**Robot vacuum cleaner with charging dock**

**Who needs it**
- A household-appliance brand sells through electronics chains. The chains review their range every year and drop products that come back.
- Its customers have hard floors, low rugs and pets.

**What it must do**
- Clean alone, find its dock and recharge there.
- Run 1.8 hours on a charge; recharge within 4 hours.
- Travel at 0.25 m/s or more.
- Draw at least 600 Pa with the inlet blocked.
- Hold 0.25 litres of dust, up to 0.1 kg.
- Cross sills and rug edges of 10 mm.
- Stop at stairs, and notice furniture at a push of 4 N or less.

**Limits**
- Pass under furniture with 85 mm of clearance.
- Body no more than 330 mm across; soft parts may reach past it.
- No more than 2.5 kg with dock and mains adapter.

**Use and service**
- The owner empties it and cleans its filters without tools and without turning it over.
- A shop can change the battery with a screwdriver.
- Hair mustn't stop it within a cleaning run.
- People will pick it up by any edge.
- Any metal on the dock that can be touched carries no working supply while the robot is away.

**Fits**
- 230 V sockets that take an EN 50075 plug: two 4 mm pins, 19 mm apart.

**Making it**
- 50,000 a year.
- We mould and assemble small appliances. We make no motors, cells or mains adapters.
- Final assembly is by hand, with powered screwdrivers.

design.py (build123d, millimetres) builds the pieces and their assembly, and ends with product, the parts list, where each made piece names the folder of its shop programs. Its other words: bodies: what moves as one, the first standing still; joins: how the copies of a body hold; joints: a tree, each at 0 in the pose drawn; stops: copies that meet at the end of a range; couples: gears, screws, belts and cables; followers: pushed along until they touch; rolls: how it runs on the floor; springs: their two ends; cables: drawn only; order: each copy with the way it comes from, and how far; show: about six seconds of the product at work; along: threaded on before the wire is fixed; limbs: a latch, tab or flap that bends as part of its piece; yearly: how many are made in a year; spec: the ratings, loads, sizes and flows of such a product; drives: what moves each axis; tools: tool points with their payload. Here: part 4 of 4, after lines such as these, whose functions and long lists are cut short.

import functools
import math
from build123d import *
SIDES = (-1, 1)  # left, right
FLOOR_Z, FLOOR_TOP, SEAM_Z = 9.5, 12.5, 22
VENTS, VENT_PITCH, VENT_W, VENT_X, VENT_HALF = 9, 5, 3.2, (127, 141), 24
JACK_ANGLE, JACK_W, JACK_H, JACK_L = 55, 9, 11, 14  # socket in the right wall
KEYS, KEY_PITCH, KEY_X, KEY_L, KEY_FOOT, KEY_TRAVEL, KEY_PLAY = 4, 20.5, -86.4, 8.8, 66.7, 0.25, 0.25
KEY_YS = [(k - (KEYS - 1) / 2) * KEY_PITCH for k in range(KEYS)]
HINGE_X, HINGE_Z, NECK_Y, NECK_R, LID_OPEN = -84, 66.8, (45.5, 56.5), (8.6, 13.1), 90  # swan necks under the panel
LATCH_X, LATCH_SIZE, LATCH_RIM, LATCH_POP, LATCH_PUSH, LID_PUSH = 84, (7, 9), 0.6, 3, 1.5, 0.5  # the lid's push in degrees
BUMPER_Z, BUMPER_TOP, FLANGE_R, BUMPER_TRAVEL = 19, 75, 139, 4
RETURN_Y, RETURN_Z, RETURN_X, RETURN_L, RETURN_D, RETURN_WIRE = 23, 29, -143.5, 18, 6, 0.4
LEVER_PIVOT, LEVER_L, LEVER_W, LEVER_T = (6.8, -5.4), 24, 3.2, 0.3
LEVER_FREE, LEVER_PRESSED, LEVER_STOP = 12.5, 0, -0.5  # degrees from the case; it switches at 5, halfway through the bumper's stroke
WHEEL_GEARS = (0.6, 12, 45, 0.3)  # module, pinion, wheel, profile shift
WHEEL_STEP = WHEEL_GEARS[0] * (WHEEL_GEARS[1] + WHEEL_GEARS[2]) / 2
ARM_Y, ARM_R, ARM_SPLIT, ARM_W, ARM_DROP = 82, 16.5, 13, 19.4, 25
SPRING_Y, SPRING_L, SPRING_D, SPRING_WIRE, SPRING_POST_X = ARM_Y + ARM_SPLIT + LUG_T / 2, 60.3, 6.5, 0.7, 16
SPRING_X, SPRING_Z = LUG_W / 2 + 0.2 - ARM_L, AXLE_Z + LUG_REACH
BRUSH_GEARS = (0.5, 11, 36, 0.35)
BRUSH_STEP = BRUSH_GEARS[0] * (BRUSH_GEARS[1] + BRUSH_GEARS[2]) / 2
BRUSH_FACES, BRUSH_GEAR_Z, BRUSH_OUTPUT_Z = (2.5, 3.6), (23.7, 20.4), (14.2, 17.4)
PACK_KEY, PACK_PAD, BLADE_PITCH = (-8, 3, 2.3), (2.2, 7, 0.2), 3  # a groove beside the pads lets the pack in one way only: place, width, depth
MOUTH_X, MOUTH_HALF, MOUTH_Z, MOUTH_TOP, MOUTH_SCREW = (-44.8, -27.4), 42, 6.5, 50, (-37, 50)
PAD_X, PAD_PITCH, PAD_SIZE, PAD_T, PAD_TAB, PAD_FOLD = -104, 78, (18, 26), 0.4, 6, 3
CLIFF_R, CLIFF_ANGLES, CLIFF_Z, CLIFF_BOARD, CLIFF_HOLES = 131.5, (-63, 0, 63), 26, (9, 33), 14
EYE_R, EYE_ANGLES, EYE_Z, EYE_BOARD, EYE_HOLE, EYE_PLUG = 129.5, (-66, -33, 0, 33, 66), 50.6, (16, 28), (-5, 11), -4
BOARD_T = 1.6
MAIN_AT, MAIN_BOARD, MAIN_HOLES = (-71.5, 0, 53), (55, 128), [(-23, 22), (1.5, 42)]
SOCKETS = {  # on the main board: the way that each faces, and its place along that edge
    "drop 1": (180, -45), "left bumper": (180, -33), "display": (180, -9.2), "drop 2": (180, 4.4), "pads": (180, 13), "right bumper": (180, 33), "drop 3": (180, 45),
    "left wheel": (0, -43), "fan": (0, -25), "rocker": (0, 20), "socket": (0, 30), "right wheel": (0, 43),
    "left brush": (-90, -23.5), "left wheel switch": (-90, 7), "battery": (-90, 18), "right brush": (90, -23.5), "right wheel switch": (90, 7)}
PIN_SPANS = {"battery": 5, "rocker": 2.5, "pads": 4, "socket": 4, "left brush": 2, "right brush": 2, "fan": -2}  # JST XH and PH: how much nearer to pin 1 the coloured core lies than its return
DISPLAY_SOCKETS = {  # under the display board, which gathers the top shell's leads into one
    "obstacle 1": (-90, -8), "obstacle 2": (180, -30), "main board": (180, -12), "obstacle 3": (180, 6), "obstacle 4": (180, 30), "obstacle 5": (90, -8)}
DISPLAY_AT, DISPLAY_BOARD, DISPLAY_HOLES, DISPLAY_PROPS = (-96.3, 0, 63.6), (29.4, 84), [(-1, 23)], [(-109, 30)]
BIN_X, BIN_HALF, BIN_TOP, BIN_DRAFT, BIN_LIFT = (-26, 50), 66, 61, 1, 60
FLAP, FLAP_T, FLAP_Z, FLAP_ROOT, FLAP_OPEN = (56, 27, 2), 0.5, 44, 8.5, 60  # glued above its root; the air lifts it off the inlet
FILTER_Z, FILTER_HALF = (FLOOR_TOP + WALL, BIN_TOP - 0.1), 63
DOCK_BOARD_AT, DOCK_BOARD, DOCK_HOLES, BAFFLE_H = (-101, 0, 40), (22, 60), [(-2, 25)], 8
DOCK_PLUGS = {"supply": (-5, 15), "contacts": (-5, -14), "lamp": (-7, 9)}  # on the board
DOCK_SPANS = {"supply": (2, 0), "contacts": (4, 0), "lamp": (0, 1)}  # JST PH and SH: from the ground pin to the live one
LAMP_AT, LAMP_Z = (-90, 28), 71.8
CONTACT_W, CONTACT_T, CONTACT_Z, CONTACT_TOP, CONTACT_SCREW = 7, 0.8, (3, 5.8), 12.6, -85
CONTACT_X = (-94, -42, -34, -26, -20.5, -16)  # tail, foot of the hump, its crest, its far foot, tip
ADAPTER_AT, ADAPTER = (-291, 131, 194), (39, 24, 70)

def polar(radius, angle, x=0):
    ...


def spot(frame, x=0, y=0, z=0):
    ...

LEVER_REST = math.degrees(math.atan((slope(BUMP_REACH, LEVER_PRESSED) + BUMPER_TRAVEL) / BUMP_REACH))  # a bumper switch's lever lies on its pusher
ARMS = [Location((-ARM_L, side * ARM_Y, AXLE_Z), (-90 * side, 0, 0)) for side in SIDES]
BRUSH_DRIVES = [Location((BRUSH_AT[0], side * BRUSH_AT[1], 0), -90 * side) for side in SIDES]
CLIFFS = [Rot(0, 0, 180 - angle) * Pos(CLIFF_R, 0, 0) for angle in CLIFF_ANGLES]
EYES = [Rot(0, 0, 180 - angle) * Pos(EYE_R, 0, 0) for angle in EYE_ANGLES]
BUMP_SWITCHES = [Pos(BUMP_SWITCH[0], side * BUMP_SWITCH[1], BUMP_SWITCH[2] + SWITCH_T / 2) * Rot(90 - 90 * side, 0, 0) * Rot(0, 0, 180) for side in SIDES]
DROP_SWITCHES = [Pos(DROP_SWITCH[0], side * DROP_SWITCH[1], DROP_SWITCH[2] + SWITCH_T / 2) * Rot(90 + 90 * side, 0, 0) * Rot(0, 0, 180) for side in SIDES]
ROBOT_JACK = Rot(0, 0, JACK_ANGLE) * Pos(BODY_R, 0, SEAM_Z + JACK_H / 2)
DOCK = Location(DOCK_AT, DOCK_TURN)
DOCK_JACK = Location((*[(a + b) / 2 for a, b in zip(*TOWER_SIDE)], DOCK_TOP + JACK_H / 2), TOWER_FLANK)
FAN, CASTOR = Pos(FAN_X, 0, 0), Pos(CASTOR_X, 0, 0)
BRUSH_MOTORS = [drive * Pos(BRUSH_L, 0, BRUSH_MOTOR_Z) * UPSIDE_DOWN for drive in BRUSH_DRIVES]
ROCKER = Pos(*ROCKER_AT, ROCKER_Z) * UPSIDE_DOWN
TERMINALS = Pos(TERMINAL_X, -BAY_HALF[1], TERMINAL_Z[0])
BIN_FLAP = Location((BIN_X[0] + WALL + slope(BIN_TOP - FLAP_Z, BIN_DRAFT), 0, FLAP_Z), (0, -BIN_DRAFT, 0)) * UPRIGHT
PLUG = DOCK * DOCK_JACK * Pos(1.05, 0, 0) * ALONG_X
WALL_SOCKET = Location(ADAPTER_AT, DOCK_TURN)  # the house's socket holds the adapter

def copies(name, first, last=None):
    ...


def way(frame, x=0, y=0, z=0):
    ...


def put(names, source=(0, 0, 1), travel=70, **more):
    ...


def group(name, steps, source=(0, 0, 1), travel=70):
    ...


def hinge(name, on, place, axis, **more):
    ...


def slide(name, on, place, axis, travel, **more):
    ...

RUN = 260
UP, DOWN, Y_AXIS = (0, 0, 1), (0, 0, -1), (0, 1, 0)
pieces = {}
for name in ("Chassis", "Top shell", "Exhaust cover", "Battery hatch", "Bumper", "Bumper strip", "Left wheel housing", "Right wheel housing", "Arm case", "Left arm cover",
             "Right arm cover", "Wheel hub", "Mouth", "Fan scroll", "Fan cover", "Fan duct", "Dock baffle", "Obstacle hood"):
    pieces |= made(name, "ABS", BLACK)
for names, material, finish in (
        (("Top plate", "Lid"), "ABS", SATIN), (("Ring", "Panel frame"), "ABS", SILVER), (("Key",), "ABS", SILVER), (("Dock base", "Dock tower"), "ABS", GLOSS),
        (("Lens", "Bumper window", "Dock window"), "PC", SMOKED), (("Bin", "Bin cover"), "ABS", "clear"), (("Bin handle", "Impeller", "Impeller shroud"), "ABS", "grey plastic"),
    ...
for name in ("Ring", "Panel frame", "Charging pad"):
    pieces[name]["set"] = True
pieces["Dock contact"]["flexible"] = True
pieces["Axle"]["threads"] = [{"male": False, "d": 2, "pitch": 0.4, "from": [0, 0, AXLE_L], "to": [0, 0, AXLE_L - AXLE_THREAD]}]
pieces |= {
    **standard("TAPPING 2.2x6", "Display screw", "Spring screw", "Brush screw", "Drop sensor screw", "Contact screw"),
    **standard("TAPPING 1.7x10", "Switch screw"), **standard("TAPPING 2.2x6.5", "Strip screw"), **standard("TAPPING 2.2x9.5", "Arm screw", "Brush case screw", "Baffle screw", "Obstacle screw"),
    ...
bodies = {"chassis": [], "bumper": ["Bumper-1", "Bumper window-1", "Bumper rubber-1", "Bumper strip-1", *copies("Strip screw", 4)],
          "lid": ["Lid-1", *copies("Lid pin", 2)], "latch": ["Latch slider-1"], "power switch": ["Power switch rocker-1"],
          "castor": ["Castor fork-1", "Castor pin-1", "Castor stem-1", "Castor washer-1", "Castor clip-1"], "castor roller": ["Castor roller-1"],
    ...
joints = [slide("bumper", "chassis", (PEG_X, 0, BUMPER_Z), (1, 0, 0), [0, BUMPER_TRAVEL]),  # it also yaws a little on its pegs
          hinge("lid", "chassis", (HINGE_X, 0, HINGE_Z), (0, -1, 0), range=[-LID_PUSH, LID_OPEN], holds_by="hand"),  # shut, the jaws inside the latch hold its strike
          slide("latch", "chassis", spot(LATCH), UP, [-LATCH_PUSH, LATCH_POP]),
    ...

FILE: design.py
joins = [["Top plate-1", "Top shell-1", "glue"], ["Ring-1", "Top shell-1", "stake"], ["Panel frame-1", "Top shell-1", "stake"], ["Lens-1", "Top shell-1", "glue"],
         ["Latch-1", "Top shell-1", "snap"], ["Filter seal-1", "HEPA filter-1", "glue"], ["LED display-1", "Display board-1", "solder"], ["Power switch-1", "Chassis-1", "snap"],
         ["Bumper window-1", "Bumper-1", "glue"], ["Bumper rubber-1", "Bumper-1", "glue"], ["Battery pad-1", "Battery hatch-1", "glue"],
         ["Air seal-1", "Mouth-1", "glue"], ["Air seal-2", "Fan duct-1", "glue"], ["Bin cover-1", "Bin-1", "snap"], ["Mesh frame-1", "Mesh-1", "overmould"],
         ["Impeller-1", "Fan motor rotor-1", "press"], ["Impeller shroud-1", "Impeller-1", "weld"], ["Fan duct-1", "Fan cover-1", "weld"],
         ["Castor stem-1", "Castor fork-1", "press"], ["Castor pin-1", "Castor fork-1", "press"], ["Dock lamp-1", "Dock tower-1", "glue"],
         ["Bin flap-1", "Bin-1", "glue"], ["Exhaust cover-1", "Top shell-1", "glue"], ["Dock window-1", "Dock tower-1", "glue"],
         *[[f"{sensor} {part}-{n}", f"{sensor} board-{n}", "solder"] for sensor, places in (("Drop sensor", CLIFFS), ("Obstacle", EYES))
           for part in ("LED", "receiver") for n in range(1, len(places) + 1)],
         ["DC plug-1", "DC socket-2", "press"],  # the socket's contact spring grips it
         *[[foot, "Dock base-1", "glue"] for foot in copies("Dock foot", 4)]]
stops = [{"joint": "bumper", "at": end, "between": ["Bumper strip-1", "Chassis-1"]} for end in (0, BUMPER_TRAVEL)]
stops += [{"joint": "lid", "at": -LID_PUSH, "between": ["Lid-1", "Latch-1"]}, {"joint": "lid", "at": LID_OPEN, "between": ["Lid-1", "Top shell-1"]}, {"joint": "bin", "at": 0, "between": ["Bin-1", "Chassis-1"]},
          {"joint": "bin handle", "at": 180, "between": ["Bin handle-1", "Bin cover-1"]}]
limbs = [{"name": "flap", "of": "Bin flap-1", "box": [[-FLAP[0], -FLAP[1], -1], [FLAP[0], FLAP_ROOT, 1]], "at": spot(BIN_FLAP, 0, FLAP_ROOT, FLAP_T), "axis": [0, -1, 0], "range": [0, FLAP_OPEN]}]
followers = [{"joint": "latch", "between": ["Latch slider-1", "Lid-1"], "toward": 1}]
drives = [{"joint": "fan", "by": ["Fan motor-1", "Fan motor rotor-1"], "rated": 0.006, "peak": 0.015, "speed": 13000 * 6}]
couples, springs, arm_steps, brush_steps, housing_steps = [], [], [], [], []

for n, y in enumerate(KEY_YS, 1):
    bodies[f"key {n}"] = [f"Key-{n}", f"Key switch plunger-{n}"]
    joints.append(slide(f"key {n}", "chassis", (KEY_X, y, KEY_FOOT), DOWN, [0, KEY_TRAVEL], holds_by=[f"Key switch plunger-{n}", f"Key switch-{n}"]))
    joins.append([f"Key switch-{n}", "Display board-1", "solder"])

for n, (side, hand, arm, drive) in enumerate(zip(SIDES, ("left", "right"), ARMS, BRUSH_DRIVES), 1):
    first, second = 2 * n - 1, 2 * n
    cover, housing, out, inward = f"{hand.title()} arm cover-1", f"{hand.title()} wheel housing-1", (0, side, 0), (0, -side, 0)
    gear_pins, bushes, arm_screws = copies("Wheel gear pin", first, second), copies("Axle bush", first, second), copies("Arm screw", 3 * n - 2, 3 * n)
    brush_pins, tufts = copies("Brush gear pin", first, second), copies("Tuft", 3 * n - 2, 3 * n)
    bodies |= {f"{hand} arm": [f"Arm case-{n}", cover, f"Wheel motor-{n}", *gear_pins, *bushes, *arm_screws, *copies("Motor screw", first, second)],
               f"{hand} wheel": [f"{name}-{n}" for name in ("Axle", "Axle gear", "Wheel hub", "Tyre", "Axle screw")],
               f"{hand} brush": [*[f"{name}-{n}" for name in ("Brush spindle", "Brush hub", "Felt washer", "Brush screw")], *tufts],
               f"{hand} bumper switch": [f"Microswitch lever-{n}"], f"{hand} wheel switch": [f"Microswitch lever-{n + 2}"]}
    joints += [hinge(f"{hand} arm", "chassis", spot(arm), Y_AXIS, range=[0, ARM_DROP], lifted=True, holds_by="load"),
               hinge(f"{hand} bumper switch", "chassis", spot(BUMP_SWITCHES[n - 1], *LEVER_PIVOT), way(BUMP_SWITCHES[n - 1], z=1), range=[round(LEVER_REST - end, 2) for end in (LEVER_FREE, LEVER_STOP)]),
               hinge(f"{hand} wheel switch", "chassis", spot(DROP_SWITCHES[n - 1], *LEVER_PIVOT), way(DROP_SWITCHES[n - 1], z=1), range=[0, LEVER_FREE - LEVER_STOP])]
    # each gear train, from its output back to its motor
    for train, on, gears, axis, centres, output in (
            ("wheel", f"{hand} arm", WHEEL_GEARS, Y_AXIS, [spot(arm, k * WHEEL_STEP, 0, ARM_SPLIT) for k in (3, 2, 1, 0)], "Axle gear"),
            ("brush", "chassis", BRUSH_GEARS, UP, [spot(drive, k * BRUSH_STEP, 0, BRUSH_GEAR_Z[1]) for k in range(4)], "Brush spindle")):
        kind = train.title()
        shafts = [f"{hand} {train}{stage}" for stage in ("", " second gear", " first gear", " rotor")]
        meshing = [f"{output}-{n}", f"{kind} gear-{second}", f"{kind} gear-{first}", f"{kind} pinion-{n}"]
        bodies |= {shafts[1]: [meshing[1]], shafts[2]: [meshing[2]], shafts[3]: [meshing[3], f"{kind} motor rotor-{n}"]}
        joints += [hinge(shaft, on, centre, axis) for shaft, centre in zip(shafts, centres)]
        couples += [{"follows": shafts[k + 1], "drive": shafts[k], "ratio": -gears[2] / gears[1], "between": [meshing[k + 1], meshing[k]]} for k in range(3)]
        joins.append([meshing[3], f"{kind} motor rotor-{n}", "press"])
    drives += [{"joint": f"{hand} wheel", "by": [f"Wheel motor-{n}", f"Wheel motor rotor-{n}"], "rated": 0.095, "peak": 0.25, "speed": 85 * 6},
               {"joint": f"{hand} brush", "by": [f"Brush motor-{n}", f"Brush motor rotor-{n}"], "rated": 0.03, "peak": 0.08, "speed": 150 * 6}]
    joins += [*[[pin, f"Arm case-{n}", "press"] for pin in gear_pins], [bushes[0], f"Arm case-{n}", "press"], [bushes[1], cover, "press"],
              [f"Axle gear-{n}", f"Axle-{n}", "press"], [f"Tyre-{n}", f"Wheel hub-{n}", "press"], *[[pin, f"Brush case-{n}", "press"] for pin in brush_pins],
              *[[f"Brush hub-{n}", tuft, "overmould"] for tuft in tufts], [f"Lid pin-{n}", "Lid-1", "press"], [f"Handle pin-{n}", "Bin cover-1", "press"],
              [f"Charging pad-{n}", "Chassis-1", "stake"]]  # its tabs are folded over
    stops += [{"joint": f"{hand} arm", "at": end, "between": [cover, housing]} for end in (0, ARM_DROP)]
    followers += [{"joint": f"{hand} bumper switch", "between": [f"Microswitch lever-{n}", "Bumper-1"], "toward": -1},
                  {"joint": f"{hand} wheel switch", "between": [f"Microswitch lever-{n + 2}", cover], "toward": -1}]
    springs += [{"copy": f"Wheel spring-{n}", "from": [f"{hand} arm", [SPRING_X, side * SPRING_Y, SPRING_Z]], "to": ["chassis", [SPRING_X + SPRING_L, side * SPRING_Y, SPRING_Z]]},
                {"copy": f"Bumper spring-{n}", "from": ["bumper", [RETURN_X, side * RETURN_Y, RETURN_Z]], "to": ["chassis", [RETURN_X + RETURN_L, side * RETURN_Y, RETURN_Z]]}]
    arm_steps += group(f"{hand} arm", [
        put(f"Arm case-{n}"), put([*gear_pins, bushes[0]], out, 25),
        *group(f"{hand} wheel motor", [put([f"Wheel motor-{n}", f"Wheel motor rotor-{n}"]), put(f"Wheel pinion-{n}", out, 12)], inward, 20),
        put(copies("Motor screw", first, second), out, 20), put(f"Wheel gear-{first}", out, 25), put(f"Wheel gear-{second}", out, 25),
        *group(f"{hand} axle", [put(f"Axle-{n}"), put(f"Axle gear-{n}", inward, 20)], out, 25),
        *group(f"{hand} arm cover", [put(cover), put(bushes[1], inward, 15)], out, 30), put(arm_screws, out, 20),
        *group(f"{hand} wheel", [put(f"Wheel hub-{n}"), put(f"Tyre-{n}", out, 20)], out, 20), put(f"Axle screw-{n}", out, 15)])
    housing_steps += [put(housing), put([f"Microswitch-{n + 2}", f"Microswitch lever-{n + 2}"], UP, 20), put(f"Wheel spring-{n}", UP, 20)]
    brush_steps += [
        *group(f"{hand} brush gears", [put(f"Brush case-{n}"), put(brush_pins, UP, 20), put(f"Brush spindle-{n}", UP, 25), put(f"Brush gear-{second}", UP, 20), put(f"Brush gear-{first}", UP, 20)]),
        *group(f"{hand} brush cover", [
            put(f"Brush cover-{n}"), *group(f"{hand} brush motor", [put([f"Brush motor-{n}", f"Brush motor rotor-{n}"]), put(f"Brush pinion-{n}", DOWN, 12)], UP, 15),
            put(copies("Motor screw", first + 4, second + 4), DOWN, 12)])]

order = [
    put("Chassis-1"), put(copies("Charging pad", 2), DOWN, 15), put(["Power switch-1", "Power switch rocker-1"], DOWN, 25),
    *[step for n in range(1, len(CLIFFS) + 1) for step in group(
        f"drop sensor {n}", [put(f"Drop sensor board-{n}"), put([f"Drop sensor LED-{n}", f"Drop sensor receiver-{n}"], DOWN, 10)], UP, 30)], put(copies("Drop sensor screw", 3), UP, 30),
    *brush_steps, put(copies("Brush case screw", 4), UP, 40),
    *[put([f"Microswitch-{n}", f"Microswitch lever-{n}"], UP, 30) for n in (1, 2)], put("Battery terminals-1", UP, 15),
    *group("castor", [put("Castor fork-1"), put("Castor stem-1", UP, 12), put("Castor washer-1", UP, 25), put("Castor roller-1", DOWN, 20), put("Castor pin-1", Y_AXIS, 30)], DOWN, 40),
    put("Castor clip-1", (-1, 0, 0), 8),
    *group("mouth", [put("Mouth-1"), put("Scraper-1", UP, 50)], DOWN, 50), put(copies("Mouth screw", 2), DOWN, 15), put("Air seal-1", (1, 0, 0), 15),
    *arm_steps, *housing_steps, put(copies("Housing screw", 6), UP, 40), put(copies("Switch screw", 4), UP, 30),
    put(copies("Spring washer", 2), UP, 15), put(copies("Spring screw", 2), UP, 15),
    put(copies("Fan mount", 3), UP, 15),
    *group("fan", [put("Fan scroll-1"), put(["Fan motor-1", "Fan motor rotor-1"], DOWN, 15), put(copies("Motor screw", 9, 10), UP, 20),
                   *group("impeller", [put("Impeller-1"), put("Impeller shroud-1", UP, 10)], UP, 20),
                   *group("fan cover", [put("Fan cover-1"), put("Fan duct-1", UP, 15), put("Air seal-2", (-1, 0, 0), 10)], UP, 15)]),
    put(copies("Fan mount", 4, 6), UP, 15), put(copies("Fan washer", 3), UP, 15), put(copies("Fan screw", 3), UP, 30),
    put("Main board-1", UP, 25), put(copies("Board screw", 4), UP, 20), put("DC socket-1", UP, 15),
    *group("top", [
        put("Top shell-1"), put("Exhaust cover-1", DOWN, 25),
        *group("bin", [put("Bin-1"), put("Bin flap-1", UP, 35), *group("mesh", [put("Mesh-1"), put("Mesh frame-1")], UP, 50),
                       *group("filter", [put("HEPA filter-1"), put("Filter seal-1", (-1, 0, 0), 10)], UP, 50),
                       *group("bin cover", [put("Bin cover-1"), put("Bin handle-1", UP, 15), *[put(f"Handle pin-{n}", (0, side, 0), 15) for n, side in enumerate(SIDES, 1)]], UP, 15)]),
        put(["Latch-1", "Latch slider-1"], UP, 20), *group("lid", [put("Lid-1"), *[put(f"Lid pin-{n}", (0, side, 0), 20) for n, side in enumerate(SIDES, 1)]], UP, 20),
        put("Ring-1", UP, 12), put("Panel frame-1", UP, 12), put("Top plate-1", UP, 12), put("Lens-1", UP, 10), *[put(key, DOWN, 15) for key in copies("Key", KEYS)],
        *group("display", [put("Display board-1"), put("LED display-1", UP, 10), *[put([f"Key switch-{n}", f"Key switch plunger-{n}"], UP, 10) for n in range(1, KEYS + 1)]], DOWN, 60),
        put(copies("Display screw", 2), DOWN, 60), *[step for n in range(1, len(EYES) + 1) for step in group(
            f"obstacle sensor {n}", [put(f"Obstacle board-{n}"), put([f"Obstacle LED-{n}", f"Obstacle receiver-{n}"], DOWN, 10)], DOWN, 45)],
        put(copies("Obstacle hood", 5), DOWN, 45), put(copies("Obstacle screw", 5), DOWN, 45)]),
    put(copies("Case screw", 6), DOWN, 45),
    *group("bumper", [put("Bumper-1"), put("Bumper window-1", (-1, 0, 0), 130), put("Bumper rubber-1", (-1, 0, 0), 130), put(copies("Bumper spring", 2), (1, 0, 0), 20)], (-1, 0, 0), 150),
    put("Bumper strip-1", DOWN, 20), put(copies("Strip screw", 4), DOWN, 20),
    put("Battery-1", DOWN, 45), *group("hatch", [put("Battery hatch-1"), put("Battery pad-1", UP, 10)], DOWN, 15), put(copies("Hatch screw", 2), DOWN, 15),
    put(copies("Felt washer", 2), DOWN, 12),
    *[step for n in (1, 2) for step in group(f"brush {n}", [put(copies("Tuft", 3 * n - 2, 3 * n)), put(f"Brush hub-{n}")], DOWN, 12)], put(copies("Brush screw", 2), DOWN, 12),
    *group("dock", [
        put("Dock base-1"), put(copies("Dock contact", 2), DOWN, 15), put(copies("Contact screw", 2), DOWN, 12), put(copies("Dock foot", 4), DOWN, 10),
        put("Dock board-1", UP, 30), put("Dock baffle-1", UP, 30), put(copies("Baffle screw", 2), UP, 30), put("DC socket-2", UP, 15),
        *group("tower", [put("Dock tower-1"), put("Dock lamp-1", DOWN, 75), put("Dock window-1", DOWN, 70)]),
        put(copies("Dock screw", 2), DOWN, 75), put("DC plug-1", way(PLUG, z=1), 15)], (-1, 0, 0), 30),
    put("Adapter-1", (1, 0, 0), 25)]


def headings(start, points, end):
    """start and end: a place and the way in which a lead leaves it; between them it runs smoothly through the points."""
    line = [Vector(p) for p in (start[0], *points, end[0])]
    ways = [Vector(start[1]), *[(c - b).normalized() + (b - a).normalized() for a, b, c in zip(line, line[1:], line[2:])], -Vector(end[1])]
    return line, [w.normalized() for w in ways]


def core(d, finish, line, ways, on, first_on=None):
    return {"d": d, "finish": finish, "through": [[first_on if first_on and k == 0 else on, [round(v, 2) for v in p], [round(v, 3) for v in w]] for k, (p, w) in enumerate(zip(line, ways))]}


def wire(d, finish, start, points, end, on="chassis"):
    return [core(d, finish, *headings(start, points, end), on)]


def lead(d, finish, start, points, end, first_on=None, on="chassis", middle=None):
    """A coloured core and its black return, side by side or with a middle core between them.
    start and end also give the step from the return's terminal to the coloured core's; the lead twists evenly from one to the other."""
    line, ways = headings(start, points, end)
    cores = [(finish, 0.5), *([(middle, 0)] if middle else []), (RETURN, -0.5)]
    flat = [Vector(start[2])]
    for heading in ways[1:]:
        flat.append((flat[-1] - heading * flat[-1].dot(heading)).normalized() * d * (len(cores) - 1))
    twist = flat[-1].get_signed_angle(Vector(end[2]), ways[-1]) / (len(line) - 1)
    steps = [flat[0], *[flat[k].rotate(Axis((0, 0, 0), ways[k]), k * twist) for k in range(1, len(line) - 1)], Vector(end[2])]
    return [core(d, colour, [p + step * half for p, step in zip(line, steps)], ways, on, first_on) for colour, half in cores]


def terminals(frame, place, leaving, step):
    return spot(frame, *place), way(frame, *leaving), way(frame, *step)


def pole(plug, side):
    """Where a single wire ends in a plug: on the coloured core's pin (1) or on the return's (-1)."""
    return Vector(plug[0]) + Vector(plug[2]) * side / 2, plug[1]


def socket_place(size, facing, along):
    """About a board's middle: the mouth of a socket at its edge."""
    return (along, facing / 90 * size[1] / 2) if facing % 180 else (polar(size[0] / 2, facing)[0], along)


def socket(name):
    """A socket on the main board, or one under the display board; its step points to pin 1."""
    origin, size, place, z, hand = (MAIN_AT, MAIN_BOARD, SOCKETS[name], BOARD_T + 2, -1) if name in SOCKETS else (DISPLAY_AT, DISPLAY_BOARD, DISPLAY_SOCKETS[name], -1.5, 1)
    return terminals(Pos(origin) * Location((*socket_place(size, *place), z), place[0]), (-2, 0, 0), (1, 0, 0), (0, hand * PIN_SPANS.get(name, 1.6), 0))


def switch_terminals(switch):
    return terminals(switch, (-3.5, -2.54, 0), (-1, 0, 0), (0, 5.08, 0))


def drop_plug(k):
    return terminals(CLIFFS[k], (0, 0, CLIFF_Z + 6), UP, (1, 0, 0))


def eye_plug(k):
    return terminals(EYES[k], (EYE_PLUG, 0, EYE_Z + 4), UP, (0, -1, 0))


def in_dock(*points):
    return [spot(DOCK, *point) for point in points]


def dock_plug(name, side):
    return terminals(DOCK * Pos(DOCK_BOARD_AT), (*DOCK_PLUGS[name], BOARD_T / 2 + side * 5), (0, 0, side), (*DOCK_SPANS[name], 0))


# Rails: VBAT 14.4 V (12 to 16.8), 3 A fuse, from the pack through the rocker switch, which cuts every drive; 3.3 V, 0.2 A, from the main board's converter, which the pack
#   or the charge input feeds; charge 19 V, 0.85 A, from the adapter through the dock's switch, its contacts and the pads, or through the socket, each by its own diode,
#   then the charger U5, which starts by itself and holds 0.8 A and then 16.75 V. The dock's contacts are live only while it finds the robot on them.
# Wheel motors (1.1 A stalled) and their encoders: bridges U2 and U3 on the six-way "wheel" leads. They hold a jammed wheel to 0.4 A, which spares its gears, and they also brake.
# Brush motors (0.5 A stalled): switches Q1 and Q2 on the "brush" leads. Fan (0.9 A): its own driver, fed through Q3, with speed and tacho wires, on the "fan" lead.
#   The right brush motor has its cores changed over, so that both brushes sweep inward. The battery lead's middle core is the thermistor's.
# Bumper and wheel switches and three drop sensors: inputs of U1, each on its own lead. There is no stop button.
# The five obstacle boards plug into the display board. One 15-way lead joins that to U1; its loop lets the top shell be held clear while it is plugged in.
RED, YELLOW, WHITE, RETURN, CORD = "red plastic", "yellow plastic", "white plastic", "black plastic", "black rubber"
cables = [
    *lead(1.5, RED, terminals(TERMINALS, (0, -6.2, 4.5), (0, -1, 0), (-2 * BLADE_PITCH, 0, 0)), [(-62, -52, 48), (-65, -66, 48), (-60, -75, 52)], socket("battery"), middle=WHITE),
    *lead(1.2, YELLOW, terminals(FAN * Rot(0, 0, -127), (12, 0, 23.3), (1, 0, 0), (0, 1.6, 0)),
          [(85.2, -25, 23.3), (79, -34, 23), (68, -47, 24), (58, -69, 32), (38, -74, 42), (-16, -74, 50), (-32.5, -64, 61), (-34, -38, 61)], socket("fan")),
    *lead(1.3, RED, terminals(ROCKER, (2.5, 0, -16.5), DOWN, (5, 0, 0)), [(62, 84, 41), (40, 75.5, 44), (-16, 75.5, 48), (-35, 65, 60), (-35, 34, 60.5)], socket("rocker")),
    *lead(1.1, RED, terminals(ROBOT_JACK, (-JACK_L, 0, 0), (-1, 0, 0), (0, -4, 0)), [(72, 103, 36), (65, 95, 46), (52, 80, 50), (30, 72.5, 53), (-16, 72.5, 56), (-31.5, 62, 63), (-32.5, 43, 63)], socket("socket")),
    *lead(1, WHITE, socket("main board"), [(-119, -15, 59), (-118, -27, 54), (-115, -38, 46), (-116, -26, 41), (-118, -10, 46), (-117, 8, 49), (-117, 22, 45), (-118, 22, 35), (-118, 8, 33),
                                           (-118, -8, 33), (-112, -18, 35), (-107, -16, 46), (-106, -10.5, 54)], socket("display")),
    *lead(0.9, WHITE, eye_plug(2), [(-124, 1, 60), (-118, 5, 62)], socket("obstacle 3")),
    *lead(0.9, WHITE, drop_plug(1), [(-127, 2, 39), (-116, 4, 43), (-108, 6.5, 48), (-105, 4.5, 55)], socket("drop 2")),
    *wire(1.2, RED, ((PAD_X - 7.5, PAD_PITCH / 2, FLOOR_TOP + PAD_T), UP), [(-110, 34, 30), (-109, 19, 49)], pole(socket("pads"), 1)),
    *wire(1.2, RETURN, ((PAD_X - 7.5, -PAD_PITCH / 2, FLOOR_TOP + PAD_T), UP), [(-107, -31, 28), (-101, -8, 36), (-102, 10, 44), (-107, 11, 52)], pole(socket("pads"), -1))]
for n, (side, hand) in enumerate(zip(SIDES, ("left", "right"))):
    for d, finish, start, points, name, *on in (
            (1.2, YELLOW, terminals(ARMS[n], (11.5, 0, -34), (1, 0, 0), (0, 1.6, 0)), [(-33, 51, 39), (-32.5, 50, 49), (-37, 45, 55.8)], f"{hand} wheel", f"{hand} arm"),
            (1, RED, terminals(BRUSH_MOTORS[n], (-9, 0, -19.5), DOWN, (0, 4 * side, 0)), [(-89, 69, 50.5), (-93, 76, 54)], f"{hand} brush"),
            (0.9, WHITE, switch_terminals(BUMP_SWITCHES[n]), [(-98.5, 73, 37), (-104, 66, 40), (-108, 54, 40), (-106, 38, 44), (-105.5, 33.5, 53)], f"{hand} bumper"),
            (0.9, WHITE, switch_terminals(DROP_SWITCHES[n]), [(-19, 81, 58), (-25, 77, 63), (-46, 75, 61), (-61, 73, 58)], f"{hand} wheel switch"),
            (0.9, WHITE, drop_plug(2 * n), [(-67, 114, 37), (-85, 99, 38), (-100, 80, 41), (-106, 60, 44), (-107, 47, 53)], f"drop {2 * n + 1}"),
            (0.9, WHITE, eye_plug(4 * n), [(-56, 107, 61), (-72, 92, 63), (-84, 80, 63.5), (-99, 65, 62.5), (-104, 51, 62)], f"obstacle {4 * n + 1}"),
            (0.9, WHITE, eye_plug(2 * n + 1), [(-112, 65, 61), (-114, 52, 63.5), (-117, 41, 63), (-116, 32, 62)], f"obstacle {2 * n + 2}")):
        cables += lead(d, finish, start, [(x, side * y, z) for x, y, z in points], socket(name), *on)
    cables += wire(1.2, (RETURN, RED)[n], (*in_dock((CONTACT_X[0] + 2, side * PAD_PITCH / 2, CONTACT_Z[0] + CONTACT_T)), UP),
                   in_dock((-92, side * 39, 13), (-95, side * 25 - 4, 21)), pole(dock_plug("contacts", -1), side), on="dock")
cables += [
    *lead(1.1, RED, terminals(DOCK * DOCK_JACK, (-9, 0, JACK_H / 2), UP, (0, -4, 0)), in_dock((-84, 55, 29), (-84, 42, 29), (-97, 22, 27)), dock_plug("supply", -1), on="dock"),
    *lead(0.9, RED, terminals(DOCK, (*LAMP_AT, LAMP_Z - 4), DOWN, (0, -2.5, 0)), in_dock((-90, 29, 58), (-93, 34, 51), (-100, 38, 54), (-104, 35, 64), (-106, 24, 65), (-107.5, 12, 57)), dock_plug("lamp", 1), on="dock"),
    *wire(2.4, CORD, (spot(WALL_SOCKET, -8, 0, -ADAPTER[2] / 2 - 12), DOWN),
          [(-300, 160, 117), (-301, 166, 90), (-310, 141, 75), (-321, 102, 77), (-324, 76, 64), (-325, 72, 30), (-320, 88, 6), (-312, 111, 8), (-313, 138, 16), (-298, 144, 19), (-280, 127, 17)],
          (spot(PLUG, z=27), way(PLUG, z=1)), on="dock")]


product = {
    "name": "Robot vacuum cleaner with charging dock", "yearly": 50000, "pieces": pieces, "bodies": bodies, "joins": joins, "joints": joints, "stops": stops,
    "couples": couples, "limbs": limbs, "followers": followers, "springs": springs, "drives": drives, "cables": cables, "order": order,
    "tools": [{"on": "Bin-1", "at": [0, 0, FILTER_Z[0]], "payload_kg": 0.1}],
    "rolls": {"along": [-1, 0, 0], "wheels": [["left wheel", "Tyre-1"], ["right wheel", "Tyre-2"], ["castor roller", "Castor roller-1"]]},
    "show": [{"move": {"roll": -RUN, "dock": RUN, "left brush": -720, "right brush": 720, "fan": -2880, "flap": FLAP_OPEN}, "seconds": 2, "steady": True},
             {"move": {"roll": 0, "dock": 0, "left brush": -1440, "right brush": 1440, "fan": -5760}, "seconds": 2, "steady": True},
             {"move": {"bumper": BUMPER_TRAVEL, "flap": 0}, "seconds": 0.3}, {"move": {"bumper": 0}, "seconds": 0.3},
             {"move": {"lid": LID_OPEN}, "seconds": 0.8}, {"move": {"bin handle": 90}, "seconds": 0.4}, {"move": {"bin": BIN_LIFT}, "seconds": 0.8}],
    "spec": {"grams": 2115, "volts": 14.4, "watts": 19, "run_hours": 1.8,
             "flows": [{"of": "air", "in": [sum(MOUTH_X) / 2, 0, FLOOR_Z], "out": [VENT_X[0] + 4, 0, FLOOR_Z + 1], "open": {"flap": FLAP_OPEN}}]}}
